**Background**

Workshops with a flat-table laser cutter also want to cut and mark short tubes. They need a rotary axis for the laser: a bench-top unit that stands on the laser's table, holds the tube under the laser head and turns it in step with the cut. About 300 units a year are planned.

**Goals**

- Hold tubes and bars 50 to 200 mm long and 3 to 35 mm in outside diameter. Also hold larger tubes from inside, with bores of 25 to 65 mm and outsides up to 85 mm.
- Carry work of up to 5 kg.
- Let thin stock up to 12 mm, longer than the unit, pass out through the driven end.
- Turn without end at 60 rev/min with 3.8 N m, and hold 7.2 N m at standstill.
- Take commanded steps of 0.1 degree or finer.
- Run true within 0.1 mm at the grip. If the work is supported at more than one place, the supports must line up within 0.1 mm.
- Adapt to another length by hand. Operators tighten the grip with up to 15 N m.

**Constraints**

- Envelope 560 x 210 x 130 mm high, with every moving part in its worst position.
- Mass at most 11 kg, so that one person can lift it on and off.
- The table is flat and holds the unit from below by M5 screws in rows 30 mm apart.
- The laser's cabinet contains a bipolar stepper driver: 24 to 48 V, up to 3 A a phase, 1,600 pulses a motor turn. Its cable ends in a four-pin GX16 plug.
- Sparks, fume and cutting dust surround the work, and some fume travels inside the tube.

**Design reasoning**

**What the work asks of the axis**

The heaviest work is a wide tube of 5 kg, about 50 N. At 40 mm radius its inertia is 5 x 0.04² = 0.008 kg m². Reaching 60 rev/min in 0.1 s takes 0.008 x 63 = 0.5 N m, so the 3.8 N m leaves room for the axis's own inertia, drag and unbalance. The hardest load on the bearings comes from the operator. A chuck key turns about a radial line, so its 15 N m bends the spindle.

**Holding a thin tube at both ends**

One chuck alone would hold a 200 mm tube over 15 mm of jaw. With 50 N acting 100 mm out, the jaws must resist a couple of 50 x 100 / 15 = 333 N, which can tilt the work in so short a grip. A tail centre supports the far end, but it needs a round, sound tube mouth and an axial push. I use two equal self-centring three-jaw chucks, one driven and one idle.

They are bought complete, 70 mm across and 45 mm long, and grip 1 to 40 mm outside and bores of 22 to 77 mm. An 80 mm chuck has a 40 mm radius, but the driven chuck reaches over the tray, and the axis is only 38 mm above it. Both stocks would have to rise for capacity that nobody asked for.

**A slotted bed with the motor beside the spindle**

The bed is a 6063 extrusion, 474 x 120 x 18 mm, sawn to length. Its top slots carry both stocks and its three underside slots take the table's screws at 30 mm pitch. Linear rails would suit a powered slide; this tailstock moves only between jobs and is then clamped.

The axis is 50 mm over the bed. With the jaws fully open their ends swing at 47.75 mm, so 2.25 mm remains.

A solid-shaft motor in line with the spindle would close the way out for thin stock. The motor therefore lies beside the headstock, and the spindle keeps a 14 mm bore from end to end.

**Four to one by belt**

The motor is a NEMA 23 stepper of 2.2 N m and 3 A. Three to one gives 2.2 x 3 x 0.95 = 6.3 N m, which is too little to hold. Four to one gives 8.4 N m. It also makes a pulse 360 / (1,600 x 4) = 0.056 degree, where direct drive would give 0.225.

Pulleys of 17 and 68 teeth at 3 mm pitch do this. A stall pulls the belt with 2.2 / 0.00812 = 271 N. At about 20 N per mm of width, a 9 mm belt carries 180 N and falls short; the 15 mm belt carries 300 N. That leaves 29 N for the slack run, whose tension has still to be worked out.

That pull is several times what a motor of this frame usually allows on its shaft. The shaft's end therefore runs in a 688 bearing in an outboard bracket. Motor and bracket slide 2.5 mm each way to tension the belt.

**Spindles without play**

The main spindle is C45, turned, in two sealed 6005 bearings 51 mm apart between centres. The tail shaft has two 6002 bearings only 15 mm apart. The key's 15 N m loads each of these with 15 / 0.015 = 1,000 N; a 6002 carries about 2,800 N at rest. Play is the greater danger: the jaw tips stand 79.5 mm ahead of the front tail bearing, so play grows more than five times.

Each pair is therefore preloaded. Its inner spacer is faced shorter than the outer one by the measured end play plus 0.02 mm, and a lock nut draws the inner rings together. Both bearings of a pair sit in one bore made in one setting.

Each chuck is screwed to a C45 back plate, which two cone-point screws draw on to the spindle's nose. Backing them out releases chuck and plate together for cleaning.

**Keeping the tailstock from locking as it slides**

A guide of length L locks when it is pushed further than L / (2 x friction) from its line. The foot is 45 mm long, so at friction 0.45 it would lock at 50 mm, and its far edge lies 75 mm from the guide slot. A steel tongue 84 mm long guides on 82 mm between its chamfers, and raises the limit to 91 mm while all of it is on the bed. Drawn back 20 mm, it guides on 65 mm and locks beyond 72 mm, so there it must be pushed nearer the slot. It also reaches 41 mm out under the chuck. The tailstock's centre of mass lies about 13 mm beyond the foot, and the tongue props it once the clamps are eased.

The tongue's rib is 5.98 mm wide in a slot milled to 6.03 mm. Two keys line up the head tray in the same slot, and both stocks are pushed against the same flank while they are clamped. Four M5 screws draw two steel bars against the slot lips to lock the tailstock.

**Processes for 300 a year**

Tray, blocks, belt housing, tail bracket, outboard bracket and junction box are milled from 6061. Castings would need tooling and draft, and every seat and bore would still need machining. Rotating pieces, washers and spacers are turned. The belt cover is laser-cut 5052 sheet with one bend. Two spare M4 holes are left in the headstock's side.

The headstock block and the tray have their outside edges broken by 0.3 mm, as sharp ones could cut the hands that lift the unit. The bed's sawn ends, and all other edges that are drawn sharp, are broken likewise in the shop.

**Keeping sparks out and wires still**

On the chuck side, the sealed bearings sit behind dust washers; the rear tail bearing relies on its own seal. The spindle's end passes through the belt cover and stands 7 mm out, so fume from the bore leaves outside the drive. A V-ring closes the gap around it.

The motor doesn't move, so no slip ring is needed. Its four leads drop through a window in the tray to a latched plug in a junction box, which carries the GX16 socket. No wire enters the belt case, so the cover comes off free once the V-ring and four screws are removed.

**Order of building**

1. Clock each chuck true on its back plate and tighten its screws.
2. Slip the dust washers on to the bare spindles, press on the bearings with the spacers between them, slide the spindles into their blocks, and fit the chucks.
3. Add belt housing, pulleys, motor, belt and outboard bracket, and tension the belt.
4. Fit tray and junction box, close the cover, and clamp the headstock to the bed.
5. Clock the tail fork to a bar in the driven chuck, then lock the tongue with screws and retaining compound. The tail block covers those screws, so it goes in afterwards.

**Check against the brief**

- **Work sizes: met.** The chuck faces stand 30 to 229 mm apart with the tailstock wholly on the bed, set by hand after easing four screws. On the jaws' steps, 200 mm work needs 200 + 2 x 10.5 = 221 mm. An 85 mm tube clears the bed by 7.5 mm.
- **5 kg: met by calculation, held in both chucks.** One chuck alone is rated for 1.5 kg. With all 50 N on the tail jaws, the front tail bearing takes 50 x (79.5 + 15) / 15 = 315 N of its 2,800 N.
- **Thin stock: met,** with a 14 mm bore for 12 mm.
- **Holding torque: met by calculation,** 8.4 N m against 7.2, with the full 3 A kept on.
- **Turning without end: met.** No wire or stop crosses the spindle.
- **60 rev/min with 3.8 N m: not shown yet, to be tested.** I assume that half the holding torque remains at 240 motor rev/min. That gives 2.2 / 2 x 4 x 0.95 = 4.2 N m after belt losses. A motor of 1.9 N m would give about 3.6 and miss the goal by 0.2. The goal takes 1 N m from the motor at that speed, and the order asks for at least that at 24 V; the maker's torque curve must confirm it.
- **Step: met,** 0.056 degree against 0.1. Accuracy between full steps depends on load.
- **Running true: to be tested.** I estimate 0.06 mm with chucks true to 0.05 mm, which the order states.
- **Supports in line: not shown, to be tested.** Decks and bearing seats add up to 4 x 0.015 = 0.06 mm in height, but the extruded bed's own twist is not in that sum. Nor is tilt: the tail seat may lean 0.03 mm over 23.6 mm, which is 0.03 x 79.5 / 23.6 = 0.1 mm at the jaws. Its parallelism must be held closer, and the bed's flatness limited, before release.
- **15 N m on the key: to be tested.** It puts 51 MPa in the tail shaft's 14.4 mm groove, some 150 with a notch factor of 3, and C45 yields at about 300, but the joint with the two cone-point screws still has to be proved.
- **Envelope: met.** 502 x 182 x 116 mm, of 560 x 210 x 130, with a fully open jaw upward; 522 mm long with the tailstock drawn back over the bed's end for loading.
- **Mass: estimated at 9.5 kg of 11,** to be weighed.
- **Table: met.** The underside slots take M5 nuts for the table's screws. Four more, of the kind that clamps the tray, must be packed loose with each unit; they aren't in the model yet.
- **Cabinet connection: met,** with a four-pin GX16 socket and a 3 A motor.
- **Sparks and dust: to be tested.**

Some weak spots stay open. There is no brake, encoder or home switch, so the angle is lost when the supply is cut; the buyer must be asked whether a home switch is needed. The chuck's recess and bolt circle must be checked against the supplier's sheet before back plates are turned. The counterbores in those plates leave only 1 mm to the rim, and 0.5 mm at its chamfer; they must shrink from 10 to 9 mm, which leaves 1.5 and 1 mm.

design.py (build123d, millimetres) builds the pieces and their assembly, and ends with product, the parts list, where each made piece names the folder of its shop programs. Its other words: bodies: what moves as one, the first standing still; joins: how the copies of a body hold; joints: a tree, each at 0 in the pose drawn; after: joints that move first; holds_by: the pair that keeps a setting, or hand, or load; loose: taken away before the rest moves; flexible: thin and springy; stops: copies that meet at the end of a range; couples: gears, screws, belts and cables; cables: drawn only; order: each copy with the way it comes from, and how far; show: about six seconds of the product at work; comes_out: pulls right out; prop: only held or worked on; carries: the load of its use; yearly: how many are made in a year; spec: the ratings, loads, sizes and flows of such a product; drives: what moves each axis; tools: tool points with their payload; tolerances: datums, sizes and fits that matter, by piece. Part 1 of 2:

FILE: design.py
"""Twin-chuck rotary axis for a tube laser: a belt-driven headstock and an idle tailstock on a slotted bed."""

import math

from build123d import *


# Screws: pitch, clearance hole, counterbore, and the diameter of an ISO 4762 head
PITCH = {3: 0.5, 4: 0.7, 5: 0.8, 6: 1}
CLEAR = {3: 3.4, 4: 4.5, 5: 5.5, 6: 6.6}
CBORE = {4: 8, 5: 10, 6: 11}
CAP_HEAD = {4: 7, 5: 8.5, 6: 10}
CSK_D, CSK_HEAD = {3: 6.9}, 2.24  # countersinks, and an ISO 10642 head in diameters
LEAD_IN = 0.5
EDGE_BREAK = 0.3  # outside edges of headstock block and tray
DOWEL_D, DOWEL_L, DOWEL_HOLE = 5, 12, 7  # ISO 2338
DOWEL_TIGHT, DOWEL_EASY, DOWEL_DRILL = DOWEL_D - 0.03, DOWEL_D + 0.02, (4.8, DOWEL_HOLE + 0.6)

# Bed: a 120 mm T-slot profile, slot 6
BED_L, BED_W, BED_H, BED_R = 474, 120, 18, 2
SLOT_PITCH = 30
SLOT_OPEN, SLOT_MOUTH, SLOT_LIP, SLOT_DEEP, SLOT_INSIDE = 6.2, 7.4, 3, 9.2, 11.5
TOP_SLOTS = [k * SLOT_PITCH for k in (-1.5, -0.5, 0.5, 1.5)]
UNDER_SLOTS = [k * SLOT_PITCH for k in (-1, 0, 1)]  # bolt it to the laser's table
BED_SKIN, BED_VOID = 2.6, 3.6
CLAMP_Y, GUIDE_Y, GUIDE_OPEN = TOP_SLOTS[3], TOP_SLOTS[2], 6.03  # both stocks are pushed against the guide slot's motor-side flank as they are clamped
GUIDE_KEY = (6, 32)  # DIN 6885 A, half of it in the guide slot
GUIDE_SEAT = (GUIDE_KEY[1] + 0.2, GUIDE_KEY[0] - 0.04)  # the key is pressed in, with retaining compound
PLATE_T, CLAMP_SINK = 12, 7  # tray and tail foot
DECK_Z = BED_H + PLATE_T
AXIS_H = 38  # spindle over the tray and the foot
AXIS_Z = DECK_Z + AXIS_H

# Tailstock
FOOT_L = 45
FOOT_SCREWS = (7.5, 37.5)
TONGUE_X, TONGUE_L, TONGUE_R = 2, 84, 4  # it reaches out under the chuck, and props the tailstock while its screws are eased
GROOVE_W, GROOVE_DEEP = 16, 4  # the tongue lies in this, under the foot
TONGUE_PLAY, TONGUE_LIFT = 0.4, 0.1  # room to set the tailstock in line; only the foot is clamped on the bed
TONGUE_W, TONGUE_T = GROOVE_W - TONGUE_PLAY, GROOVE_DEEP - TONGUE_LIFT
TONGUE_RIB, TONGUE_SCREWS, TONGUE_SINK = (5.98, 3), (21, 39), 4.5  # its rib runs in the guide slot
CHEEK_T, CHEEK_H, CHEEK_HEEL = 10, 50, 17
TAIL_X, TAIL_W = 16, 56
TAIL_L = FOOT_L - TAIL_X
CHEEK_SCREWS, CHEEK_SCREW_H, CHEEK_SINK = (23.5, 38.5), 25, 5
TAIL_GAP = 2  # block to flange
TAIL_BEARING = (15, 32, 9, 20.4)  # 6002: bore, outside, width, inner ring
TAIL_WASHER_D, TAIL_WASHER_T = 20, 2.5
TAIL_NUT = (15, 25, 5, 21)  # DIN 981 KM 2: thread, outside, height, end of its bevel
TAIL_END_X = 7.5
TAIL_DUST_D, TAIL_DUST_R, TAIL_LIP_D = 50, 20, 26

# Headstock
TRAY_X, TRAY_L, TRAY_CORNER = 356, 118, 36
OVERHANG_Y = 122  # motor side of tray and belt housing
TRAY_SCREWS = (10, 90)  # from the tray's front
HEAD_X, HEAD_L, HEAD_W = 389, 68, 2 * AXIS_H
HEAD_GAP = 3  # flange to block
MOUNT_HOLES, MOUNT_H, MOUNT_SINK = (7, 21), 59, 4  # spare M4 holes
BLOCK_SCREWS, BLOCK_DOWEL_X, BLOCK_Y = (12, 44), 28, 29  # from below
TRAY_KEYS = (20, 98)  # from the tray's front
MAIN_BEARING = (25, 47, 12, 32)  # 6005
MAIN_DUST_D, MAIN_DUST_R, MAIN_LIP_D = 64, 27.5, 41
DUST_T, DUST_ANGLES, LIP_T = 3, (60, 180, 300), 2
DUST_SINK = DUST_T + 0.4  # the outer rings stand proud of the recess, so that the washer always clamps them
JOURNAL_OVER, SEAT_OVER = 0.01, 0.01  # bearing fits: k5 on the shaft, H7 in the block
MAIN_DRAW, TAIL_DRAW = 0.1, 0.08  # each lock nut draws its inner rings together by the bearings' end play and 0.02 of preload
SEAT_D, SEAT_KEY, SEAT_KEY_DEEP = 24, (4, 20), 2.5  # pulley seat and its DIN 6885 A key
MAIN_NUT = (20, 32, 6, 26)  # DIN 981 KM 4
OUTLET_D, OUTLET_OUT = 18, 7  # the spindle's plain end takes its bore out through the cover
NUT_PITCH, RELIEF_W, RELIEF_DEEP, UNDERCUT = 1, 2, 0.7, 0.3

# Belt housing and its cover
HOUSING_X = HEAD_X + HEAD_L
HOUSING_L, HOUSING_H, HOUSING_BEVEL = 35, 78, 24
WALL_T, WALL_SINK, RIM_T, FAR_T, POCKET_R = 9, 6.2, 4, 3, 6.5
CORNER_PAD, FOOT_PAD, SIDE_PAD, TOP_PAD, TOP_PAD_Y = 17, 12.5, 11.5, 12.5, -80  # metal round the cover's screws
HOUSING_SCREWS, HOUSING_DOWEL_Y = (18, 27), 30  # about the spindle
HOUSING_FEET = (-116, -40)  # screws from the tray
COVER_T, COVER_R, COVER_RIM, COVER_PLAY, COVER_HEEL = 2, 2, 2, 0.5, 4.5
COVER_SCREWS = [(31, 9), (30, 70), (-94, 70), (-115, 9)]
REBATE_R = 3.5
COVER_HOLE = OUTLET_D + 1  # a V-ring seals it

# Belt: GT3 3MGT, 4:1
BELT_PITCH, BELT_TEETH, BELT_W = 3, 98, 15
BELT_BACK, BELT_LAND = 0.89, 0.38
BELT_TOOTH = [(0.35, 1.15), (0.65, 0.94), (0.88, 0.55), (1.1, 0)]
BIG_TEETH, SMALL_TEETH = 68, 17
BIG_R, SMALL_R = (n * BELT_PITCH / (2 * math.pi) for n in (BIG_TEETH, SMALL_TEETH))
PULLEY_FACE, PULLEY_GROOVE = 16, (1.3, 2.3, 1.84, 0.88)  # groove: depth, mouth, floor, corner
SMALL_D, SMALL_HUB, SMALL_FLANGE, SMALL_BOSS, SMALL_GAP = 20, 6.6, 1, (10, 0.4), 2
SMALL_L = SMALL_HUB + 2 * SMALL_FLANGE + PULLEY_FACE + SMALL_BOSS[1]
BELT_X = HOUSING_X + SMALL_GAP + SMALL_HUB + SMALL_FLANGE + PULLEY_FACE / 2
BIG_L = BELT_X + PULLEY_FACE / 2 - (HOUSING_X - LIP_T)
CENTRES = 80
for _ in range(20):
    SLANT = math.asin((BIG_R - SMALL_R) / CENTRES)
    CENTRES = (BELT_PITCH * BELT_TEETH - BIG_R * (math.pi + 2 * SLANT) - SMALL_R * (math.pi - 2 * SLANT)) / (2 * math.cos(SLANT))
RUN = CENTRES * math.cos(SLANT)

# Motor: NEMA 23
MOTOR_S, MOTOR_L, MOTOR_FLANGE, MOTOR_FRONT, MOTOR_REAR = 57, 82, 5, 14, 15
MOTOR_HOLES, MOTOR_PILOT, MOTOR_SHAFT = 47.14, (38.1, 1.6), (8, 32, 7.5, 20)  # shaft: diameter, length, over the flat, flat's length
MOTOR_NOTCH, ROTOR_D = 10, 38
MOTOR_H = 29
MOTOR_Y = -math.sqrt(CENTRES**2 - (AXIS_H - MOTOR_H) ** 2)
MOTOR_TRAVEL = 2.5  # each way, to fit and tighten the belt
NUT_BAR_W, NUT_BAR_T, NUT_BAR_PLAY = 8, 5, 0.2  # takes the motor's two inner screws
OUTBOARD_BEARING = (8, 16, 5, 10.6)  # 688, on the end of the motor's shaft
OUTBOARD_FOOT, OUTBOARD_R, OUTBOARD_HOOK = (10, 8), 12, (4, 8)  # its bracket takes the motor's two outer screws
LEAD_D, LEAD_Z, LEAD_OUT = 1.5, -74, 29.5
LEAD_PITCH = 1.7
LEADS = [k * LEAD_PITCH for k in (-1.5, -0.5, 0.5, 1.5)]

# Junction box under the tray: places count from the tray's front and underside
WINDOW_X, WINDOW_W = (22, 44), 16  # the motor's plug passes through the tray here
BOX_X, BOX_W, BOX_DEEP, BOX_WALL, BOX_PLAY = (20, 136), 34, 16, 2, 0.5
BOX_NOSE, BOX_SLOPE = 4, 25
BOX_SCREWS, BOX_SCREW_Y, BOX_GRIP = (49, 87), 11.5, 5
SOCKET_DOWN, SOCKET_HOLE, SOCKET_ROOM = 4, 16.2, (41, 6)  # GX16; the room behind it: length, corners
PLUG_X, PLUG_PITCH, CRADLE_R = 63.5, 3, 1.5  # Micro-Fit 3.0, single row
WAY_X, WAY_W, WAY_DEEP = (31, 100), 11, 7.5  # for the leads, each side of the plugs
MOTOR_PLUG, BOX_PLUG, PLUG_IN, PLUG_LATCH = (14, 12.8, 4.4), (16.9, 15.8, 6.6), 6, 5.6

# Chuck: a bought self-centring scroll chuck of the plain-back K11 pattern; heights count from its back
CHUCK_D, CHUCK_L, CHUCK_EDGE = 70, 45, 1
CHUCK_BORE = 14
REGISTER_D, REGISTER_DEEP = 48, 3  # its centring recess, H7
CHUCK_SCREW_R, CHUCK_SCREW_ANGLE = 29, -18  # its three tapped holes
CHUCK_THREAD, CHUCK_THREAD_DEEP = 5, 8
PLAY, PILOT_PLAY = 0.05, 0.02  # of jaws and pinions, and of the pilots
PINION_Z, PINION_D, PINION_RING = 17.5, 18, (20, 33)  # ring: diameter, and its floor from the axis
PINION_END, KEY_SQUARE, KEY_CORNER, KEY_DEEP, KEY_MOUTH = 33.3, 8, 0.5, 6, 1
PINION_SEAT = 24  # from the chuck's axis
PINION_ANGLES, SQUARE_ANGLES = (0, 120, 240), (45, 0)  # round the chuck; how the key squares stand at head and tail
KEY_TURNS, SPIRAL_PITCH = 3.75, 4  # turns of the key, and travel of the jaws, for a turn of the scroll
JAW_ANGLES = (180, 300, 60)
JAW_L, JAW_W, JAW_DEEP = 27, 11, 14
JAW_ROOT = -11.3  # from the chuck's face
JAW_STEPS = [(10, 15), (18.5, 10.5), (JAW_L, 6)]  # riser from the nose, tread over the chuck's face
JAW_LAND, JAW_WEDGE = 1.5, 3
JAW_SET_R = 8  # the risers are round about the axis with the noses this far from it
RIB_TOP, RIB_T, RIB_GAP = 5, 3.5, 7
JAW_OPEN = 41.5  # the jaws grip 1 to 40 mm from outside, and bores over 22 and up to 77 mm on their steps

# Back plate: it is turned to the chuck's recess and bolt circle
FLANGE_T = 10
SPIGOT_H, SPIGOT_UNDER, FLANGE_SINK = REGISTER_DEEP - 0.5, 0.01, 5.4  # the spigot is h7, for the chuck's H7 recess
NOSE_D, NOSE_COLLAR, NOSE_RECESS = 22, (32, 2.5), (33, 1)  # the back plate sits on the spindle's nose, against its collar
NOSE_SCREW_Z, NOSE_SCREW_ANGLES, NOSE_SCREW = -4.5, (62, 182), (6, 25)  # two cone-point screws in its rim hold it
DIMPLE, DIMPLE_DRAW = (2, 2.2, 5.6), 0.3  # pilot, depth, mouth; the dimples lie nearer the collar, so the cones draw the plate on

# Sample tube: places count from its tail end, angles from the top toward the motor side
TUBE_D, TUBE_L = 35, 222
TUBE_WALL = 2
TUBE_SLOT_W = 6
LONG_SLOTS, SHORT_SLOTS = [(28, 100), (127, 199)], [(35, 83), (99, 129), (145, 193)]
TUBE_SLOTS = {0: LONG_SLOTS, 270: LONG_SLOTS, 45: SHORT_SLOTS, 225: SHORT_SLOTS}
TUBE_HOLES = {90: (2, [30 + k * 28.5 for k in range(7)]), 0: (2, [212]), 45: (3.5, [212])}


def polar(r, angle):
    return r * math.cos(math.radians(angle)), r * math.sin(math.radians(angle))


def tan(angle):
    return math.tan(math.radians(angle))


def hole(d, depth):
    """A hole that goes down from each of the current locations."""
    Cylinder(d / 2, depth, align=(Align.CENTER, Align.CENTER, Align.MAX), mode=Mode.SUBTRACT)


def seat(d, depth, mouth=LEAD_IN):
    """A hole with a lead-in."""
    hole(d, depth)
    Cone(d / 2, d / 2 + mouth, mouth, align=(Align.CENTER, Align.CENTER, Align.MAX), mode=Mode.SUBTRACT)


def tapped(d, depth):
    """A blind thread, drilled two pitches deeper."""
    hole(d, depth)
    hole(d - PITCH[d], depth + 2 * PITCH[d])


def reamed(d):
    """A blind dowel hole."""
    seat(d, DOWEL_HOLE)
    hole(*DOWEL_DRILL)


def counterbored(d, sink, depth):
    hole(CBORE[d], sink)
    hole(CLEAR[d], depth)


def break_edges(prism):
    """Breaks all edges of an upright prism, before its holes are made."""
    chamfer(prism.edges().filter_by(Axis.Z), EDGE_BREAK)
    chamfer(prism.edges().filter_by(Axis.Z, reverse=True), EDGE_BREAK)


def countersunk(d, depth):
    seat(CLEAR[d], depth, (CSK_D[d] - CLEAR[d]) / 2)


def half_section(points):
    """The half section of a turned piece, from (radius, z)."""
    with BuildSketch(Plane.XZ) as section:
        Polygon(*points, align=None)
    return section.sketch


def facing(origin, out, x_dir=(0, 0, 1)):
    return Location(Plane(origin, x_dir, out))


def on_top(x, y, z):
    return Location((x, y, z))


def underneath(x, y, z):
    return facing((x, y, z), (0, 0, -1), (1, 0, 0))


# ---------------------------------------------------------------- bed


def tee_slot(opening):
    """A slot in a face at y = 0, with the metal below it."""
    lead, half = (SLOT_MOUTH - opening) / 2, SLOT_INSIDE / 2
    side = [(SLOT_MOUTH / 2, 0), (opening / 2, -lead), (opening / 2, -SLOT_LIP), (half, -SLOT_LIP), (half, -SLOT_DEEP)]
    with BuildSketch() as slot:
        Polygon(*side[::-1], *[(-x, y) for x, y in side], align=None)
        fillet(slot.vertices().group_by(Axis.Y)[0], 1)
    return slot.sketch


def bed_section(guide=GUIDE_OPEN):
    with BuildSketch() as section:
        RectangleRounded(BED_W, BED_H, BED_R, align=(Align.CENTER, Align.MIN))
        for y in TOP_SLOTS:
            with Locations((y, BED_H)):
                add(tee_slot(guide if y == GUIDE_Y else SLOT_OPEN), mode=Mode.SUBTRACT)
        with Locations(*[(y, 0) for y in UNDER_SLOTS]):
            add(tee_slot(SLOT_OPEN), rotation=180, mode=Mode.SUBTRACT)
        low = BED_SKIN + BED_VOID / 2
        with Locations(*[(y, low) for y in TOP_SLOTS], *[(y, BED_H - low) for y in UNDER_SLOTS]):  # voids
            RectangleRounded(SLOT_INSIDE, BED_VOID, 1, mode=Mode.SUBTRACT)
        with Locations(*[(side * (BED_W / 2 - low), BED_H / 2) for side in (-1, 1)]):
            RectangleRounded(BED_VOID, BED_H - 2 * BED_SKIN, 1, mode=Mode.SUBTRACT)
    return section.sketch


def make_bed():
    with BuildPart() as bed:
        with BuildSketch(Plane.YZ):
            add(bed_section())
        extrude(amount=BED_L)
    return bed.part


# ---------------------------------------------------------------- headstock

BLOCK_ON_TRAY = HEAD_X - TRAY_X
TRAY_CLAMPS = [(x, side * CLAMP_Y) for x in TRAY_SCREWS for side in (-1, 1)]
BLOCK_BOLTS = [(x, side * BLOCK_Y) for x in BLOCK_SCREWS for side in (-1, 1)]
BLOCK_DOWELS = [(BLOCK_DOWEL_X, side * BLOCK_Y) for side in (-1, 1)]
HOUSING_BOLTS = [(a * HOUSING_SCREWS[0], AXIS_H + b * HOUSING_SCREWS[1]) for a in (-1, 1) for b in (-1, 1)]
HOUSING_DOWELS = [(side * HOUSING_DOWEL_Y, AXIS_H) for side in (-1, 1)]
MOTOR_BOLTS = [(MOTOR_Y + a * MOTOR_HOLES / 2, MOTOR_H + b * MOTOR_HOLES / 2) for a in (-1, 1) for b in (-1, 1)]
NUT_BAR_AT = (MOTOR_Y + MOTOR_HOLES / 2, MOTOR_H)
NUT_POCKET = [size + NUT_BAR_W + NUT_BAR_PLAY for size in (2 * MOTOR_TRAVEL, MOTOR_HOLES)]
BOX_BOLTS = [(x, side * BOX_SCREW_Y) for x in BOX_SCREWS for side in (-1, 1)]
TRAY_OUTLINE = [(0, TRAY_CORNER - OVERHANG_Y), (TRAY_CORNER, -OVERHANG_Y), (TRAY_L, -OVERHANG_Y), (TRAY_L, BED_W / 2), (0, BED_W / 2)]
M6_SINK, M5_SINK = 6.5, 6
M3_DEEP, M4_DEEP, M5_DEEP, M6_DEEP = 7, 9, 12, 15  # blind threads


def make_head_tray():
    with BuildPart() as tray:
        with BuildSketch():
            Polygon(*TRAY_OUTLINE, align=None)
        extrude(amount=PLATE_T)
        break_edges(tray)
        with Locations(*[on_top(x, y, PLATE_T) for x, y in TRAY_CLAMPS]):
            counterbored(5, CLAMP_SINK, PLATE_T)
        with Locations(*[on_top(BLOCK_ON_TRAY + x, y, PLATE_T) for x, y in BLOCK_DOWELS]):
            seat(DOWEL_EASY, PLATE_T)
        with Locations(*[underneath(BLOCK_ON_TRAY + x, y, 0) for x, y in BLOCK_BOLTS]):
            counterbored(6, M6_SINK, PLATE_T)
        with Locations(*[underneath(HOUSING_X + WALL_T / 2 - TRAY_X, y, 0) for y in HOUSING_FEET]):
            counterbored(5, M5_SINK, PLATE_T)
        with Locations(*[underneath(x, MOTOR_Y + y, 0) for x, y in BOX_BOLTS]):
            tapped(4, M4_DEEP)
        with BuildSketch():  # seats of the guide keys
            with Locations(*[(x, GUIDE_Y) for x in TRAY_KEYS]):
                SlotOverall(*GUIDE_SEAT)
        extrude(amount=GUIDE_KEY[0] / 2, mode=Mode.SUBTRACT)
        with BuildSketch():  # window for the motor's leads
            with Locations((sum(WINDOW_X) / 2, MOTOR_Y)):
                SlotOverall(WINDOW_X[1] - WINDOW_X[0], WINDOW_W)
        extrude(amount=PLATE_T, mode=Mode.SUBTRACT)
    return tray.part


def bearing_bore(length, bearing, dust_d, lip_d):
    """Going down from the current location: the dust washer's recess, one seat for both bearings, and the lip that they stop on."""
    seat(dust_d, DUST_SINK)
    hole(lip_d, length)
    with Locations((0, 0, -DUST_SINK)):
        seat(bearing[1] + SEAT_OVER, length - DUST_SINK - LIP_T)


def make_headstock_block():
    with BuildPart() as block:
        Box(HEAD_L, HEAD_W, HEAD_W, align=(Align.MIN, Align.CENTER, Align.MIN))
        break_edges(block)
        with Locations(facing((0, 0, AXIS_H), (-1, 0, 0))):
            bearing_bore(HEAD_L, MAIN_BEARING, MAIN_DUST_D, MAIN_LIP_D)
            with Locations(*[(*polar(MAIN_DUST_R, a), -DUST_SINK) for a in DUST_ANGLES]):
                tapped(3, M3_DEEP)
        with Locations(*[underneath(x, y, 0) for x, y in BLOCK_BOLTS], *[facing((HEAD_L, y, z), (1, 0, 0)) for y, z in HOUSING_BOLTS]):
            tapped(6, M6_DEEP)
        with Locations(*[underneath(x, y, 0) for x, y in BLOCK_DOWELS], *[facing((HEAD_L, y, z), (1, 0, 0)) for y, z in HOUSING_DOWELS]):
            reamed(DOWEL_TIGHT)
        with Locations(*[facing((x, -HEAD_W / 2, MOUNT_H), (0, -1, 0)) for x in MOUNT_HOLES]):
            hole(CBORE[4], MOUNT_SINK)
            tapped(4, MOUNT_SINK + M4_DEEP)
    return block.part


def housing_outline(inset=0, bottom=0):
    """(y, z) of the belt housing's outside, moved in by inset."""
    far, near, top = HEAD_W / 2 - inset, inset - OVERHANG_Y, HOUSING_H - inset
    bevel = HOUSING_BEVEL - inset * (2 - math.sqrt(2))
    return [(far, bottom), (far, top), (near + bevel, top), (near, top - bevel), (near, bottom)]


FAR_IN, NEAR_IN, TOP_IN = HEAD_W / 2 - FAR_T, SIDE_PAD - OVERHANG_Y, HOUSING_H - RIM_T
MOUTH_Y = FAR_IN - FOOT_PAD  # the pocket is open below, between this and NEAR_IN
POCKET = [(MOUTH_Y, -20), (MOUTH_Y, CORNER_PAD + 2 - FOOT_PAD), (FAR_IN, CORNER_PAD + 2), (FAR_IN, TOP_IN - CORNER_PAD), (FAR_IN - CORNER_PAD, TOP_IN),
          (TOP_PAD_Y + TOP_PAD - RIM_T, TOP_IN), (TOP_PAD_Y, HOUSING_H - TOP_PAD), (NEAR_IN, HOUSING_H - TOP_PAD), (NEAR_IN, -20)]


def rounded_outline(points, radius):
    with BuildSketch() as outline:
        Polygon(*points, align=None)
        fillet(outline.vertices(), radius)
    return outline.sketch


def make_belt_housing():
    with BuildPart() as housing:
        with BuildSketch(Plane.YZ):
            Polygon(*housing_outline(), align=None)
        extrude(amount=HOUSING_L)
        with BuildSketch(Plane.YZ.offset(WALL_T)):  # room for the belt
            add(rounded_outline(POCKET, POCKET_R))
        extrude(amount=HOUSING_L, mode=Mode.SUBTRACT)
        with BuildSketch(Plane.YZ.offset(HOUSING_L)):  # the cover lies flush in this rebate
            add(rounded_outline(housing_outline(COVER_RIM, -20), REBATE_R))
        extrude(amount=-COVER_T, mode=Mode.SUBTRACT)
        with BuildSketch(Plane.YZ):  # the spindle's way, and the slots in which the motor tightens the belt
            with Locations((0, AXIS_H)):
                Circle(MAIN_LIP_D / 2)
            with Locations((MOTOR_Y, MOTOR_H)):
                SlotCenterToCenter(2 * MOTOR_TRAVEL, MOTOR_PILOT[0] + 0.1)
            with Locations(*MOTOR_BOLTS):
                SlotCenterToCenter(2 * MOTOR_TRAVEL, CLEAR[5])
        extrude(amount=WALL_T, mode=Mode.SUBTRACT)
        with BuildSketch(Plane.YZ.offset(WALL_T)):  # the nut bar slides in this, clear of the belt
            with Locations(NUT_BAR_AT):
                RectangleRounded(*NUT_POCKET, NUT_BAR_W / 2)
        extrude(amount=-NUT_BAR_T, mode=Mode.SUBTRACT)
        with Locations(*[facing((WALL_T, y, z), (1, 0, 0)) for y, z in HOUSING_BOLTS]):
            counterbored(6, WALL_SINK, WALL_T)
        with Locations(*[facing((0, y, z), (-1, 0, 0)) for y, z in HOUSING_DOWELS]):
            reamed(DOWEL_EASY)
        with Locations(*[facing((HOUSING_L - COVER_T, y, z), (1, 0, 0)) for y, z in COVER_SCREWS]):
            tapped(4, M4_DEEP)
        with Locations(*[underneath(WALL_T / 2, y, 0) for y in HOUSING_FEET]):
            tapped(5, M5_DEEP)
    return housing.part


def make_nut_bar():
    with BuildPart() as bar:
        with BuildSketch():
            SlotCenterToCenter(MOTOR_HOLES, NUT_BAR_W)
        extrude(amount=NUT_BAR_T)
        with Locations(*[(side * MOTOR_HOLES / 2, 0, NUT_BAR_T) for side in (-1, 1)]):
            hole(5, NUT_BAR_T)
    return bar.part


OUTBOARD_H = SMALL_GAP + SMALL_L + OUTBOARD_BEARING[2] - WALL_T
OUTBOARD_BACK, OUTBOARD_END = -(MOTOR_HOLES + OUTBOARD_FOOT[0]) / 2, (MOTOR_HOLES + OUTBOARD_FOOT[0]) / 2
OUTBOARD_SOLE = [(OUTBOARD_BACK, -OUTBOARD_END), (OUTBOARD_BACK + OUTBOARD_FOOT[0], -OUTBOARD_END), (-OUTBOARD_R, -OUTBOARD_R),
                 (-OUTBOARD_R, OUTBOARD_R), (OUTBOARD_BACK + OUTBOARD_FOOT[0], OUTBOARD_END), (OUTBOARD_BACK, OUTBOARD_END)]
OUTBOARD_BOLTS = [(-MOTOR_HOLES / 2, side * MOTOR_HOLES / 2) for side in (-1, 1)]
OUTBOARD_HOOK_AT = ((OUTBOARD_BACK - OUTBOARD_R) / 2, 0)


def make_outboard_bracket():  # z is the motor's axis, z = 0 lies on the housing's wall
    with BuildPart() as bracket:
        with BuildSketch():  # post and arm
            Circle(OUTBOARD_R)
            Rectangle(-OUTBOARD_BACK, 2 * OUTBOARD_R, align=(Align.MAX, Align.CENTER))
        extrude(amount=OUTBOARD_H)
        Box(2 * OUTBOARD_R, 2 * OUTBOARD_R, OUTBOARD_H - OUTBOARD_BEARING[2], align=(Align.CENTER, Align.CENTER, Align.MIN), mode=Mode.SUBTRACT)  # room for pulley and belt
        with BuildSketch():
            Polygon(*OUTBOARD_SOLE, align=None)
        extrude(amount=OUTBOARD_FOOT[1])
        with Locations(underneath(0, 0, OUTBOARD_H - OUTBOARD_BEARING[2])):  # the outer ring floats in its seat
            seat(OUTBOARD_BEARING[1] + SEAT_OVER, OUTBOARD_BEARING[2], RING_EDGE)
        with Locations(*[on_top(x, y, OUTBOARD_FOOT[1]) for x, y in OUTBOARD_BOLTS]):
            hole(5, OUTBOARD_FOOT[1])
        with Locations(on_top(*OUTBOARD_HOOK_AT, OUTBOARD_H)):  # a spring balance pulls here to tension the belt
            hole(*OUTBOARD_HOOK)
    return bracket.part


COVER_LIP = HOUSING_X + HOUSING_L - TRAY_X - TRAY_L - COVER_PLAY  # closes the housing's underside behind the tray
COVER_LIP_Y = (NEAR_IN + COVER_PLAY, MOUTH_Y - COVER_PLAY)


def make_belt_cover():
    with BuildPart() as cover:
        with BuildSketch(Plane.YZ):
            add(rounded_outline(housing_outline(COVER_RIM + COVER_PLAY, COVER_HEEL), REBATE_R))
        extrude(amount=-COVER_T)
        with BuildSketch(Plane.XZ.offset(-COVER_LIP_Y[1])) as lip:
            Polygon((0, 0), (0, COVER_HEEL), (-COVER_T, COVER_HEEL), (-COVER_T, COVER_T), (-COVER_LIP, COVER_T), (-COVER_LIP, 0), align=None)
            fillet(lip.vertices().sort_by_distance((0, 0, 0))[0], COVER_R + COVER_T)
            fillet(lip.vertices().sort_by_distance((-COVER_T, COVER_T, 0))[0], COVER_R)
        extrude(amount=COVER_LIP_Y[1] - COVER_LIP_Y[0])
        with Locations(*[facing((0, y, z), (1, 0, 0)) for y, z in COVER_SCREWS]):
            hole(CLEAR[4], COVER_T)
        with Locations(facing((0, 0, AXIS_H), (1, 0, 0))):
            hole(COVER_HOLE, COVER_T)
    return cover.part


PLUG_DOWN, PLUG_ENDS = PLUG_LATCH + BOX_PLAY, (PLUG_IN - MOTOR_PLUG[0], BOX_PLUG[0])
CRADLE_X, CRADLE_DEEP = PLUG_X + sum(PLUG_ENDS) / 2, PLUG_DOWN + BOX_PLUG[2] / 2
CRADLE = (PLUG_ENDS[1] - PLUG_ENDS[0] + 2 * BOX_PLAY, BOX_PLUG[1] + 2 * BOX_PLAY)
BOX_HEAD_X, BOX_HEAD_H = TRAY_L + BOX_PLAY, PLATE_T - BOX_PLAY  # behind the tray it stands up to the belt cover's lip
ROOM_X, ROOM = BOX_X[1] - BOX_WALL - SOCKET_ROOM[0] / 2, (SOCKET_ROOM[0], BOX_W - 2 * BOX_WALL)


def make_junction_box():  # z = 0 lies under the tray, which is its lid
    front, back = BOX_X
    with BuildPart() as box:
        with BuildSketch(Plane.XZ):
            Polygon((front, 0), (front, -BOX_NOSE), (front + (BOX_DEEP - BOX_NOSE) / tan(BOX_SLOPE), -BOX_DEEP), (back, -BOX_DEEP),
                    (back, BOX_HEAD_H), (BOX_HEAD_X, BOX_HEAD_H), (BOX_HEAD_X, 0), align=None)
        extrude(amount=BOX_W / 2, both=True)
        with BuildSketch(Plane.XY.offset(BOX_WALL - BOX_DEEP)):  # room behind the socket
            with Locations((ROOM_X, 0)):
                RectangleRounded(*ROOM, SOCKET_ROOM[1])
        extrude(amount=BOX_DEEP + BOX_HEAD_H, mode=Mode.SUBTRACT)
        with BuildSketch():  # the leads' way
            with Locations((sum(WAY_X) / 2, 0)):
                SlotOverall(WAY_X[1] - WAY_X[0], WAY_W)
        extrude(amount=-WAY_DEEP, mode=Mode.SUBTRACT)
        with BuildSketch():  # cradle of the mated plugs
            with Locations((CRADLE_X, 0)):
                RectangleRounded(*CRADLE, CRADLE_R)
        extrude(amount=-CRADLE_DEEP, mode=Mode.SUBTRACT)
        with Locations(*[underneath(x, y, -BOX_DEEP) for x, y in BOX_BOLTS]):
            counterbored(4, BOX_DEEP - BOX_GRIP, BOX_DEEP)
        with Locations(facing((back, 0, -SOCKET_DOWN), (1, 0, 0))):
            hole(SOCKET_HOLE, BOX_WALL)
    return box.part


# ---------------------------------------------------------------- tailstock

FOOT_CLAMPS = [(x, side * CLAMP_Y) for x in FOOT_SCREWS for side in (-1, 1)]
CHEEK = [(0, 0), (FOOT_L, 0), (FOOT_L, PLATE_T + CHEEK_H), (TAIL_X, PLATE_T + CHEEK_H), (0, PLATE_T + CHEEK_HEEL)]
FORK_W, TAIL_FOOT_EDGE = TAIL_W + 0.05, 1
GROOVE_X, RIB_EDGE = TONGUE_X - 0.2, 1


def make_tail_bracket():
    with BuildPart() as bracket:
        Box(FOOT_L, BED_W, PLATE_T, align=(Align.MIN, Align.CENTER, Align.MIN))
        with BuildSketch(Plane.XZ):
            Polygon(*CHEEK, align=None)
        extrude(amount=TAIL_W / 2 + CHEEK_T, both=True)
        with Locations((0, 0, PLATE_T)):  # the fork for the bearing block
            Box(FOOT_L, FORK_W, CHEEK_H, align=(Align.MIN, Align.CENTER, Align.MIN), mode=Mode.SUBTRACT)
        with Locations(*[on_top(x, y, PLATE_T) for x, y in FOOT_CLAMPS]):
            counterbored(5, CLAMP_SINK, PLATE_T)
        with Locations(*[facing((x, side * (TAIL_W / 2 + CHEEK_T), PLATE_T + CHEEK_SCREW_H), (0, side, 0)) for x in CHEEK_SCREWS for side in (-1, 1)]):
            counterbored(4, CHEEK_SINK, CHEEK_T)
        with BuildSketch():  # groove for the guide tongue, open toward the work
            with Locations((GROOVE_X, GUIDE_Y)):
                RectangleRounded(TONGUE_L, GROOVE_W, TONGUE_R, align=(Align.MIN, Align.CENTER))
        extrude(amount=GROOVE_DEEP, mode=Mode.SUBTRACT)
        with Locations(*[on_top(x, GUIDE_Y, PLATE_T) for x in TONGUE_SCREWS]):
            counterbored(4, TONGUE_SINK, PLATE_T)
    return bracket.part


# The tongue is set on the bed before the tail block goes in: with its rib against the slot's flank, the fork is clocked central and parallel
# to a bar in the driven chuck; the two screws are then tightened from above, and retaining compound locks it in its groove.
def make_guide_tongue():  # z = 0 is the underside of its flange
    with BuildPart() as tongue:
        with BuildSketch():
            Rectangle(TONGUE_L, TONGUE_RIB[0], align=(Align.MIN, Align.CENTER))
        extrude(amount=-TONGUE_RIB[1])
        chamfer(tongue.edges().filter_by(Axis.Z), RIB_EDGE)
        with BuildSketch():
            RectangleRounded(TONGUE_L, TONGUE_W, TONGUE_R, align=(Align.MIN, Align.CENTER))
        extrude(amount=TONGUE_T)
        with Locations(*[on_top(x - TONGUE_X, 0, TONGUE_T) for x in TONGUE_SCREWS]):
            hole(4, TONGUE_T + TONGUE_RIB[1])
    return tongue.part


BAR_L, BAR_W, BAR_T, BAR_NECK, BAR_RIB, BAR_EDGE = 43, 10.6, 5, 5.8, 2, 1


def make_clamp_bar():  # slides in a slot of the bed; z = 0 bears on the lips
    with BuildPart() as bar:
        Box(BAR_L, BAR_W, BAR_T, align=(Align.CENTER, Align.CENTER, Align.MAX))
        Box(BAR_L, BAR_NECK, BAR_RIB, align=(Align.CENTER, Align.CENTER, Align.MIN))
        chamfer(bar.edges().filter_by(Axis.Z).group_by(Axis.Z)[0], BAR_EDGE)
        with Locations(*[(x - FOOT_L / 2, 0, BAR_RIB) for x in FOOT_SCREWS]):
            hole(5, BAR_RIB + BAR_T)
    return bar.part


def make_tail_block():
    with BuildPart() as block:
        Box(TAIL_L, TAIL_W, AXIS_H + TAIL_W / 2, align=(Align.MIN, Align.CENTER, Align.MIN))
        chamfer(block.edges().filter_by(Axis.X).group_by(Axis.Z)[0], TAIL_FOOT_EDGE)  # leads into the fork
        with Locations(facing((TAIL_L, 0, AXIS_H), (1, 0, 0))):
            bearing_bore(TAIL_L, TAIL_BEARING, TAIL_DUST_D, TAIL_LIP_D)
            with Locations(*[(*polar(TAIL_DUST_R, a), -DUST_SINK) for a in DUST_ANGLES]):
                tapped(3, M3_DEEP)
        with Locations(*[facing((x - TAIL_X, side * TAIL_W / 2, CHEEK_SCREW_H), (0, side, 0)) for x in CHEEK_SCREWS for side in (-1, 1)]):
            tapped(4, M4_DEEP)
    return block.part


# ---------------------------------------------------------------- spindles: z = 0 is the face that the chuck lies on

HEAD_CHUCK_X = HEAD_X - HEAD_GAP - FLANGE_T
TAIL_CHUCK_X = FOOT_L + TAIL_GAP + FLANGE_T
MAIN_SHOULDER, TAIL_SHOULDER = (-FLANGE_T - gap - DUST_T for gap in (HEAD_GAP, TAIL_GAP))
MAIN_STACK, TAIL_STACK = (length - DUST_T - LIP_T for length in (HEAD_L, TAIL_L))
MAIN_SPACER, TAIL_SPACER = MAIN_STACK - 2 * MAIN_BEARING[2], TAIL_STACK - 2 * TAIL_BEARING[2]
PULLEY_Z = MAIN_SHOULDER - MAIN_STACK + MAIN_DRAW
MAIN_NUT_Z, TAIL_NUT_Z = PULLEY_Z - BIG_L, TAIL_SHOULDER - TAIL_STACK + TAIL_DRAW - TAIL_WASHER_T
OUTLET_Z, TAIL_END = MAIN_NUT_Z - MAIN_NUT[2] - 0.9, TAIL_END_X - TAIL_CHUCK_X
MAIN_END = HEAD_CHUCK_X - HOUSING_X - HOUSING_L - OUTLET_OUT
SEAT_KEY_Z = (PULLEY_Z + MAIN_NUT_Z) / 2
SPIGOT_D, NOSE_Z = REGISTER_D - SPIGOT_UNDER, NOSE_RECESS[1] - FLANGE_T
CHUCK_BOLTS = [polar(CHUCK_SCREW_R, a + CHUCK_SCREW_ANGLE) for a in PINION_ANGLES]


def journal_r(bearing):
    return (bearing[0] + JOURNAL_OVER) / 2


def nose_outline(bearing, shoulder):
    """From the nose's end over the collar to the start of the journal."""
    r, collar, neck, back, c = (NOSE_D - PILOT_PLAY) / 2, NOSE_COLLAR[0] / 2, bearing[3] / 2, NOSE_Z - NOSE_COLLAR[1], LEAD_IN
    return [(r - c, SPIGOT_H), (r, SPIGOT_H - c), (r, NOSE_Z), (collar - RING_EDGE, NOSE_Z), (collar, NOSE_Z - RING_EDGE), *[(collar, back), (neck, back)] * (neck < collar),
            (neck, shoulder), (bearing[0] / 2 - UNDERCUT, shoulder), (bearing[0] / 2 - UNDERCUT, shoulder - RELIEF_W), (journal_r(bearing), shoulder - RELIEF_W)]


def dimples():
    with Locations(*[Rot(0, 0, a) * facing((NOSE_D / 2, 0, NOSE_SCREW_Z - DIMPLE_DRAW), (1, 0, 0)) for a in NOSE_SCREW_ANGLES]):
        seat(*DIMPLE[:2], (DIMPLE[2] - DIMPLE[0]) / 2)


def thread_outline(d, start, end):
    """A nut's thread with its relief, from the shoulder at start to the thread's end."""
    root = d / 2 - RELIEF_DEEP
    return [(root, start), (root, start - RELIEF_W), (d / 2, start - RELIEF_W), (d / 2, end + RELIEF_DEEP), (root, end)]


MAIN_THREAD_Z, TAIL_THREAD_Z = MAIN_NUT_Z + 1.8, TAIL_NUT_Z + 1.5
OUTLET_STEP = (MAIN_NUT[0] - OUTLET_D) / 2 - RELIEF_DEEP


def make_main_spindle():
    journal, bore, c = journal_r(MAIN_BEARING), CHUCK_BORE / 2, LEAD_IN
    with BuildPart() as spindle:
        revolve(half_section([(bore, SPIGOT_H - c), (bore + c, SPIGOT_H), *nose_outline(MAIN_BEARING, MAIN_SHOULDER), (journal, PULLEY_Z + 1), (SEAT_D / 2, PULLEY_Z),
                              (SEAT_D / 2, MAIN_THREAD_Z + c), (SEAT_D / 2 - c, MAIN_THREAD_Z), *thread_outline(MAIN_NUT[0], MAIN_THREAD_Z, OUTLET_Z),
                              (OUTLET_D / 2, OUTLET_Z - OUTLET_STEP), (OUTLET_D / 2, MAIN_END + c), (OUTLET_D / 2 - c, MAIN_END), (bore + c, MAIN_END), (bore, MAIN_END + c)]), Axis.Z)
        dimples()
        with BuildSketch(Plane.YZ.offset(SEAT_D / 2)):  # keyseat for the pulley
            with Locations((0, SEAT_KEY_Z)):
                SlotOverall(SEAT_KEY[1], SEAT_KEY[0], rotation=90)
        extrude(amount=-SEAT_KEY_DEEP, mode=Mode.SUBTRACT)
    return spindle.part


def make_tail_shaft():
    with BuildPart() as shaft:
        revolve(half_section([(0, SPIGOT_H), *nose_outline(TAIL_BEARING, TAIL_SHOULDER), (journal_r(TAIL_BEARING), TAIL_THREAD_Z),
                              *thread_outline(TAIL_NUT[0], TAIL_THREAD_Z, TAIL_END), (0, TAIL_END)]), Axis.Z)
        dimples()
    return shaft.part


def make_back_plate():  # it comes off the spindle with its chuck
    r, spigot, bore, recess, c = CHUCK_D / 2, SPIGOT_D / 2, NOSE_D / 2, NOSE_RECESS[0] / 2, LEAD_IN
    with BuildPart() as plate:
        revolve(half_section([(bore, SPIGOT_H - c), (bore + c, SPIGOT_H), (spigot - c, SPIGOT_H), (spigot, SPIGOT_H - c), (spigot, 0), (r - c, 0), (r, -c), (r, c - FLANGE_T), (r - c, -FLANGE_T),
                              (recess, -FLANGE_T), (recess, NOSE_Z), (bore + c, NOSE_Z), (bore, NOSE_Z + c)]), Axis.Z)
        with Locations(*[underneath(x, y, -FLANGE_T) for x, y in CHUCK_BOLTS]):
            counterbored(CHUCK_THREAD, FLANGE_SINK, FLANGE_T)
        with Locations(*[Rot(0, 0, a) * facing((r, 0, NOSE_SCREW_Z), (1, 0, 0)) for a in NOSE_SCREW_ANGLES]):
            hole(NOSE_SCREW[0], r)
    return plate.part


RING_EDGE = 0.3
# outside, bore, length; each inner spacer is faced to suit its own spindle, shorter than the outer one by the measured end play and the preload
MAIN_INNER_SPACER = (MAIN_BEARING[3] - 1, MAIN_BEARING[0] + 0.1, MAIN_SPACER - MAIN_DRAW)
MAIN_OUTER_SPACER = (MAIN_BEARING[1] - 0.1, MAIN_LIP_D, MAIN_SPACER)
TAIL_INNER_SPACER = (TAIL_WASHER_D, TAIL_BEARING[0] + 0.1, TAIL_SPACER - TAIL_DRAW)
TAIL_OUTER_SPACER = (TAIL_BEARING[1] - 0.1, TAIL_LIP_D, TAIL_SPACER)
TAIL_WASHER = (TAIL_WASHER_D, TAIL_BEARING[0] + 0.1, TAIL_WASHER_T)
MAIN_DUST = (MAIN_DUST_D - 0.1, MAIN_BEARING[3] + 1, DUST_T)
TAIL_DUST = (TAIL_DUST_D - 0.1, TAIL_BEARING[3] + 1.1, DUST_T)
SEAL_ROOM = 0.5  # the dust washer bears on the outer ring only


def ring(outside, bore, length):
    with BuildPart() as turned:
        with BuildSketch():
            Circle(outside / 2)
            Circle(bore / 2, mode=Mode.SUBTRACT)
        extrude(amount=length)
        chamfer(turned.edges().filter_by(GeomType.CIRCLE), RING_EDGE)
    return turned.part


def make_main_inner_spacer():
    return ring(*MAIN_INNER_SPACER)


def make_main_outer_spacer():
    return ring(*MAIN_OUTER_SPACER)


def make_tail_inner_spacer():
    return ring(*TAIL_INNER_SPACER)


def make_tail_outer_spacer():
    return ring(*TAIL_OUTER_SPACER)


def make_tail_washer():
    return ring(*TAIL_WASHER)


def dust_washer(sizes, lip_d, screw_r):
    with BuildPart() as washer:
        add(ring(*sizes))
        with Locations(underneath(0, 0, 0)):
            hole(lip_d, SEAL_ROOM)
        with Locations(*[(*polar(screw_r, a), DUST_T) for a in DUST_ANGLES]):
            countersunk(3, DUST_T)
    return washer.part


def make_main_dust_washer():
    return dust_washer(MAIN_DUST, MAIN_LIP_D, MAIN_DUST_R)


def make_tail_dust_washer():
    return dust_washer(TAIL_DUST, TAIL_LIP_D, TAIL_DUST_R)


# ---------------------------------------------------------------- the bought chuck, and the work


def make_chuck_body():  # as one with its scroll and back cover
    r, bore, register, c = CHUCK_D / 2, CHUCK_BORE / 2, REGISTER_D / 2, LEAD_IN
    with BuildPart() as body:
        revolve(half_section([(bore, REGISTER_DEEP), (register, REGISTER_DEEP), (register, c), (register + c, 0), (r - c, 0), (r, c),
                              (r, CHUCK_L - CHUCK_EDGE), (r - CHUCK_EDGE, CHUCK_L), (bore + c, CHUCK_L), (bore, CHUCK_L - c)]), Axis.Z)
        for angle in JAW_ANGLES:  # jaw slots with a guide rib on each side
            with BuildSketch(Plane.YZ.rotated((0, 0, angle))):
                with Locations((0, CHUCK_L)):
                    Rectangle(JAW_W, JAW_DEEP, align=(Align.CENTER, Align.MAX))
                with Locations(*[(side * (JAW_W + RIB_GAP) / 4, CHUCK_L - RIB_TOP - RIB_T / 2) for side in (-1, 1)]):
                    Rectangle((JAW_W - RIB_GAP) / 2, RIB_T, mode=Mode.SUBTRACT)
            extrude(amount=r, mode=Mode.SUBTRACT)
        with Locations(*[Rot(0, 0, a) * facing((r, 0, PINION_Z), (1, 0, 0)) for a in PINION_ANGLES]):
            hole(PINION_RING[0], r - PINION_RING[1])
            with Locations((0, 0, PINION_RING[1] - r)):
                seat(PINION_D, PINION_RING[1] - PINION_SEAT, RING_EDGE)
        with Locations(*[underneath(x, y, 0) for x, y in CHUCK_BOLTS]):
            tapped(CHUCK_THREAD, CHUCK_THREAD_DEEP)
    return body.part


def make_pinion():  # z runs outward from the chuck's axis; its head only
    r, c = (PINION_D - PLAY) / 2, LEAD_IN
    with BuildPart() as pinion:
        revolve(half_section([(0, PINION_SEAT + PLAY), (r, PINION_SEAT + PLAY), (r, PINION_END - c), (r - c, PINION_END), (0, PINION_END)]), Axis.Z)
        with BuildSketch(Plane.XY.offset(PINION_END)):  # for the 8 mm square chuck key
            RectangleRounded(KEY_SQUARE, KEY_SQUARE, KEY_CORNER)
        extrude(amount=-KEY_DEEP, mode=Mode.SUBTRACT)
        with Locations((0, 0, PINION_END)):
            seat(KEY_SQUARE, KEY_DEEP + 0.8, KEY_MOUTH)
    return pinion.part


JAW_HALF = (JAW_W - PLAY) / 2
JAW_GROOVE = (-RIB_TOP - RIB_T - PLAY / 2, -RIB_TOP + PLAY / 2, RIB_GAP / 2 - 0.2)  # lower flank, upper flank, floor


def jaw_plan(riser):
    """The jaw seen from the front, from its wedge-shaped nose to a riser that is curved about the chuck's axis."""
    corner = math.sqrt((JAW_SET_R + riser) ** 2 - JAW_HALF**2) - JAW_SET_R
    with BuildSketch() as plan:
        with BuildLine():
            Polyline((corner, JAW_HALF), (JAW_WEDGE, JAW_HALF), (0, JAW_LAND / 2), (0, -JAW_LAND / 2), (JAW_WEDGE, -JAW_HALF), (corner, -JAW_HALF))
            ThreePointArc((corner, -JAW_HALF), (riser, 0), (corner, JAW_HALF))
        make_face()
    return plan.sketch


def make_jaw():  # the nose is at x = 0, the chuck's face at z = 0; without the teeth in which the three differ
    with BuildPart() as stepped:
        for riser, tread in JAW_STEPS:
            with BuildSketch(Plane.XY.offset(JAW_ROOT)):
                add(jaw_plan(riser))
            extrude(amount=tread - JAW_ROOT)
        with Locations(*[(JAW_L / 2, side * (JAW_GROOVE[2] + JAW_W / 2), JAW_GROOVE[0]) for side in (-1, 1)]):
            Box(JAW_L, JAW_W, JAW_GROOVE[1] - JAW_GROOVE[0], align=(Align.CENTER, Align.CENTER, Align.MIN), mode=Mode.SUBTRACT)
    return stepped.part


def make_sample_tube():
    with BuildPart() as tube:
        with BuildSketch(Plane.YZ):
            Circle(TUBE_D / 2)
            Circle(TUBE_D / 2 - TUBE_WALL, mode=Mode.SUBTRACT)
        extrude(amount=TUBE_L)
        for angle, slots in TUBE_SLOTS.items():
            with BuildSketch(Plane.XY.rotated((angle, 0, 0))):
                for start, end in slots:
                    with Locations(((start + end) / 2, 0)):
                        SlotOverall(end - start, TUBE_SLOT_W)
            extrude(amount=TUBE_D, mode=Mode.SUBTRACT)
        for angle, (d, places) in TUBE_HOLES.items():
            with Locations(*[Rot(angle, 0, 0) * Pos(x, 0, TUBE_D / 2) for x in places]):
                hole(d, TUBE_D / 2)
    return tube.part


# ---------------------------------------------------------------- bought parts


def motor_section():
    corner = MOTOR_S / 2 - MOTOR_NOTCH
    with BuildSketch() as section:
        Rectangle(MOTOR_S, 2 * corner)
        Rectangle(2 * corner, MOTOR_S)
        by_radius = section.vertices().group_by(lambda v: round(math.hypot(v.X, v.Y), 3))
        fillet(by_radius[0], 5)
        fillet([v for v in section.vertices() if abs(math.hypot(v.X, v.Y) - math.hypot(corner, MOTOR_S / 2)) < 0.01], 2)
    return section.sketch

def make_motor_front_cap():
    with BuildPart() as cap:
        with BuildSketch():
            RectangleRounded(MOTOR_S, MOTOR_S, 4)
        extrude(amount=-MOTOR_FLANGE)
        extrude(motor_section(), amount=MOTOR_FRONT, dir=(0, 0, -1))
        Cylinder(MOTOR_PILOT[0] / 2, MOTOR_PILOT[1], align=(Align.CENTER, Align.CENTER, Align.MIN))
        with GridLocations(MOTOR_HOLES, MOTOR_HOLES, 2, 2):
            hole(5.1, MOTOR_FLANGE)
        with Locations((0, 0, MOTOR_PILOT[1])):
            hole(MOTOR_SHAFT[0] + 0.05, MOTOR_L)
        with Locations(underneath(0, 0, -MOTOR_FRONT)):  # room for the windings' ends
            hole(ROTOR_D + 6, 5)
    return cap.part


def make_motor_stator():
    with BuildPart() as stator:
        with BuildSketch(Plane.XY.offset(-MOTOR_FRONT)):
            add(motor_section())
            Circle(ROTOR_D / 2 + 0.15, mode=Mode.SUBTRACT)
        extrude(amount=MOTOR_FRONT + MOTOR_REAR - MOTOR_L)
    return stator.part


def make_motor_rear_cap():
    with BuildPart() as cap:
        with BuildSketch(Plane.XY.offset(-MOTOR_L)):
            add(motor_section())
        extrude(amount=MOTOR_REAR)
        with Locations((0, 0, MOTOR_REAR - MOTOR_L)):
            hole(ROTOR_D + 6, 5)
            hole(MOTOR_SHAFT[0] + 0.05, MOTOR_REAR - 2)
        with Locations(*[facing((x, -MOTOR_S / 2, LEAD_Z), (0, -1, 0)) for x in LEADS]):
            hole(LEAD_D, 3)
    return cap.part


def make_motor_rotor():
    d, (length, flat, flat_l) = MOTOR_SHAFT[0] - PILOT_PLAY, MOTOR_SHAFT[1:]
    rear, stack = 2.1 - MOTOR_L, (MOTOR_REAR - MOTOR_L, -MOTOR_FRONT)
    with BuildPart() as rotor:
        revolve(half_section([(0, rear), (d / 2, rear), (d / 2, stack[0] - 4.9), (6, stack[0] - 4.9), (6, stack[0]), (ROTOR_D / 2, stack[0]), (ROTOR_D / 2, stack[1]), (6, stack[1]),
                              (6, stack[1] + 4.9), (d / 2, stack[1] + 4.9), (d / 2, length - LEAD_IN), (d / 2 - LEAD_IN, length), (0, length)]), Axis.Z)
        with Locations((flat - MOTOR_SHAFT[0] / 2, 0, SMALL_GAP)):
            Box(d, d, flat_l, align=(Align.MIN, Align.CENTER, Align.MIN), mode=Mode.SUBTRACT)
    return rotor.part


def make_motor_leads():
    with BuildPart() as leads:
        with BuildSketch(Plane.XZ.offset(LEAD_OUT)):
            with Locations(*[(x, LEAD_Z) for x in LEADS]):
                Circle(LEAD_D / 2)
        extrude(amount=MOTOR_S / 2 - 3 - LEAD_OUT)
    return leads.part


def pulley_teeth(teeth):
    depth, mouth, floor, corner = PULLEY_GROOVE
    r = teeth * BELT_PITCH / (2 * math.pi) - BELT_LAND
    with BuildSketch() as groove:
        Polygon((0.1, mouth / 2), (-depth, floor / 2), (-depth, -floor / 2), (0.1, -mouth / 2), align=None)
        fillet(groove.vertices().sort_by(Axis.X)[:2], corner)
    with BuildSketch() as wheel:
        Circle(r)
        with PolarLocations(r, teeth):
            add(groove.sketch, mode=Mode.SUBTRACT)
    return wheel.sketch


def make_spindle_pulley():
    with BuildPart() as pulley:
        Cylinder(MAIN_BEARING[3] / 2, BIG_L, align=(Align.CENTER, Align.CENTER, Align.MIN))
        with BuildSketch(Plane.XY.offset(BIG_L)):
            add(pulley_teeth(BIG_TEETH))
        extrude(amount=-PULLEY_FACE)
        with Locations(underneath(0, 0, 0)):
            seat(SEAT_D + 0.02, BIG_L)
        Box(SEAT_D / 2 + SEAT_KEY[0] - SEAT_KEY_DEEP + 0.3, SEAT_KEY[0], BIG_L, align=(Align.MIN, Align.CENTER, Align.MIN), mode=Mode.SUBTRACT)
    return pulley.part


SET_SCREW_L = 5
SET_SCREW_TIPS = ((0, MOTOR_SHAFT[2] - MOTOR_SHAFT[0] / 2), (90, (MOTOR_SHAFT[0] - PILOT_PLAY) / 2))  # one on the flat, one on the round


def make_motor_pulley():
    start = SMALL_HUB + SMALL_FLANGE
    with BuildPart() as pulley:
        Cylinder(SMALL_D / 2, start, align=(Align.CENTER, Align.CENTER, Align.MIN))
        with BuildSketch(Plane.XY.offset(start)):
            add(pulley_teeth(SMALL_TEETH))
        extrude(amount=PULLEY_FACE)
        with Locations((0, 0, start + PULLEY_FACE)):
            Cylinder(SMALL_D / 2, SMALL_FLANGE, align=(Align.CENTER, Align.CENTER, Align.MIN))
        with Locations((0, 0, SMALL_L)):  # spaces the outboard bearing by its inner ring
            Cylinder(SMALL_BOSS[0] / 2, SMALL_BOSS[1], align=(Align.CENTER, Align.CENTER, Align.MAX))
        with Locations(underneath(0, 0, 0)):
            seat(MOTOR_SHAFT[0], SMALL_L, RING_EDGE)
        with Locations(*[Rot(0, 0, a) * facing((SMALL_D / 2, 0, SMALL_HUB / 2), (1, 0, 0)) for a, _ in SET_SCREW_TIPS]):
            hole(4, SMALL_D / 2)
    return pulley.part


def on_belt(s, h):
    """The point that lies s along the belt from the spindle's pulley, and h outside the pitch line."""
    s %= BELT_PITCH * BELT_TEETH
    sin, cos, wrap = math.sin(SLANT), math.cos(SLANT), SMALL_R * (math.pi - 2 * SLANT)
    if s < RUN:
        return (BIG_R + h) * sin + s * cos, (BIG_R + h) * cos - s * sin
    if s < RUN + wrap:
        x, y = polar(SMALL_R + h, math.degrees(math.pi / 2 - SLANT - (s - RUN) / SMALL_R))
        return CENTRES + x, y
    s -= RUN + wrap
    if s < RUN:
        return CENTRES + (SMALL_R + h) * sin - s * cos, -(SMALL_R + h) * cos - s * sin
    return polar(BIG_R + h, math.degrees(SLANT - math.pi / 2 - (s - RUN) / BIG_R))


BELT_DIP = math.atan2(AXIS_H - MOTOR_H, -MOTOR_Y)
BELT_START = 2 * RUN + SMALL_R * (math.pi - 2 * SLANT) + BIG_R * (SLANT + BELT_DIP)  # the tooth over the spindle's key
MOTOR_TURN = math.degrees(math.pi / 2 - SLANT - (BELT_START - RUN) % BELT_PITCH / SMALL_R)  # sets its pulley in mesh


def make_belt():
    tooth = [(-u, h) for u, h in BELT_TOOTH[::-1]] + BELT_TOOTH
    ends = [on_belt(s, BELT_BACK) for s in (0, RUN)]
    with BuildPart() as belt:
        with BuildSketch():
            with BuildLine():
                Line(*ends)
                ThreePointArc(ends[1], (CENTRES + SMALL_R + BELT_BACK, 0), (ends[1][0], -ends[1][1]))
                Line(*[(x, -y) for x, y in ends])
                ThreePointArc((ends[0][0], -ends[0][1]), (-BIG_R - BELT_BACK, 0), ends[0])
            make_face()
            Polygon(*[on_belt(BELT_START + k * BELT_PITCH + u, -BELT_LAND - h) for k in range(BELT_TEETH) for u, h in tooth][::-1], align=None, mode=Mode.SUBTRACT)
        extrude(amount=BELT_W / 2, both=True)
    return belt.part


def make_inner_ring(bearing):
    with BuildPart() as inner:
        with BuildSketch():
            Circle(bearing[3] / 2)
            Circle(bearing[0] / 2, mode=Mode.SUBTRACT)
        extrude(amount=bearing[2])
    return inner.part


def make_outer_ring(bearing):  # with its balls and seals
    with BuildPart() as outer:
        with BuildSketch():
            Circle(bearing[1] / 2)
            Circle(bearing[3] / 2 + 0.05, mode=Mode.SUBTRACT)
        extrude(amount=bearing[2])
        chamfer(outer.edges().filter_by(GeomType.CIRCLE).sort_by(SortBy.RADIUS)[-2:], RING_EDGE)
        with BuildSketch(Plane.XY, Plane.XY.offset(bearing[2] - RING_EDGE)):
            Circle(min(bearing[3] / 2 + 2, bearing[1] / 2 - 1))
        extrude(amount=RING_EDGE, mode=Mode.SUBTRACT)
    return outer.part


def make_lock_nut(d, outside, height, bevel):  # its flat face bears on the work
    r = outside / 2
    with BuildPart() as nut:
        revolve(half_section([(d / 2, 0), (r - RING_EDGE, 0), (r, RING_EDGE), (r, height - (r - bevel / 2) * tan(30)), (bevel / 2, height), (d / 2, height)]), Axis.Z)
        with PolarLocations(r, 4):
            Box(4, 4, height, align=(Align.CENTER, Align.CENTER, Align.MIN), mode=Mode.SUBTRACT)
    return nut.part


def make_key(width, length):
    with BuildPart() as key:
        with BuildSketch():
            SlotOverall(length, width)
        extrude(amount=width)
        chamfer(key.edges().filter_by(Axis.Z, reverse=True), RING_EDGE)
    return key.part


def make_slot_nut():  # slot 6, M5; z = 0 bears on the lips
    side = [(2.95, 0.9), (2.95, 0), (5.3, 0), (5.3, -3.2), (3.5, -5)]
    with BuildPart() as nut:
        with BuildSketch(Plane.YZ.offset(-6)):
            Polygon(*side[::-1], *[(-y, z) for y, z in side], align=None)
        extrude(amount=17)
        with Locations((8.9, 0, -4.7)):
            Sphere(1.5)
        with Locations((0, 0, 0.9)):
            hole(5, 6)
    return nut.part


def key_socket(top, across, deep):
    with BuildSketch(Plane.XY.offset(top - deep)) as socket:
        RegularPolygon(across / 2, 6, major_radius=False)
    extrude(socket.sketch, amount=deep, mode=Mode.SUBTRACT)


def shank(d, length):
    return [(0, -length), (0.39 * d, -length), (d / 2, 0.11 * d - length)]


def make_cap_screw(d, length):
    r = CAP_HEAD[d] / 2
    with BuildPart() as screw:
        revolve(half_section([*shank(d, length), (d / 2, 0), (r, 0), (r, 0.9 * d), (0.9 * r, d), (0, d)]), Axis.Z)
        key_socket(d, d - 1, 0.55 * d)
    return screw.part


def make_countersunk_screw(d, length):
    head = CSK_HEAD * d / 2
    with BuildPart() as screw:
        revolve(half_section([*shank(d, length), (d / 2, d / 2 - head), (head, 0), (0, 0)]), Axis.Z)
        key_socket(0, (d + 1) / 2, 0.44 * d)
    return screw.part


def make_button_screw():  # M4x8
    with BuildPart() as screw:
        with BuildSketch(Plane.XZ):
            with BuildLine():
                Polyline((1.6, 2.2), (0, 2.2), *shank(4, 8), (2, 0), (3.8, 0), (3.8, 0.35))
                RadiusArc((1.6, 2.2), (3.8, 0.35), 4.4)
            make_face()
        revolve(axis=Axis.Z)
        key_socket(2.2, 2.5, 1.3)
    return screw.part


def make_set_screw():
    with BuildPart() as screw:
        revolve(half_section([*shank(4, SET_SCREW_L), (2, 0), (0, 0)]), Axis.Z)
        key_socket(0, 2, 2)
    return screw.part


CONE_TIP = 0.75  # radius of the flat on a 90 degree point
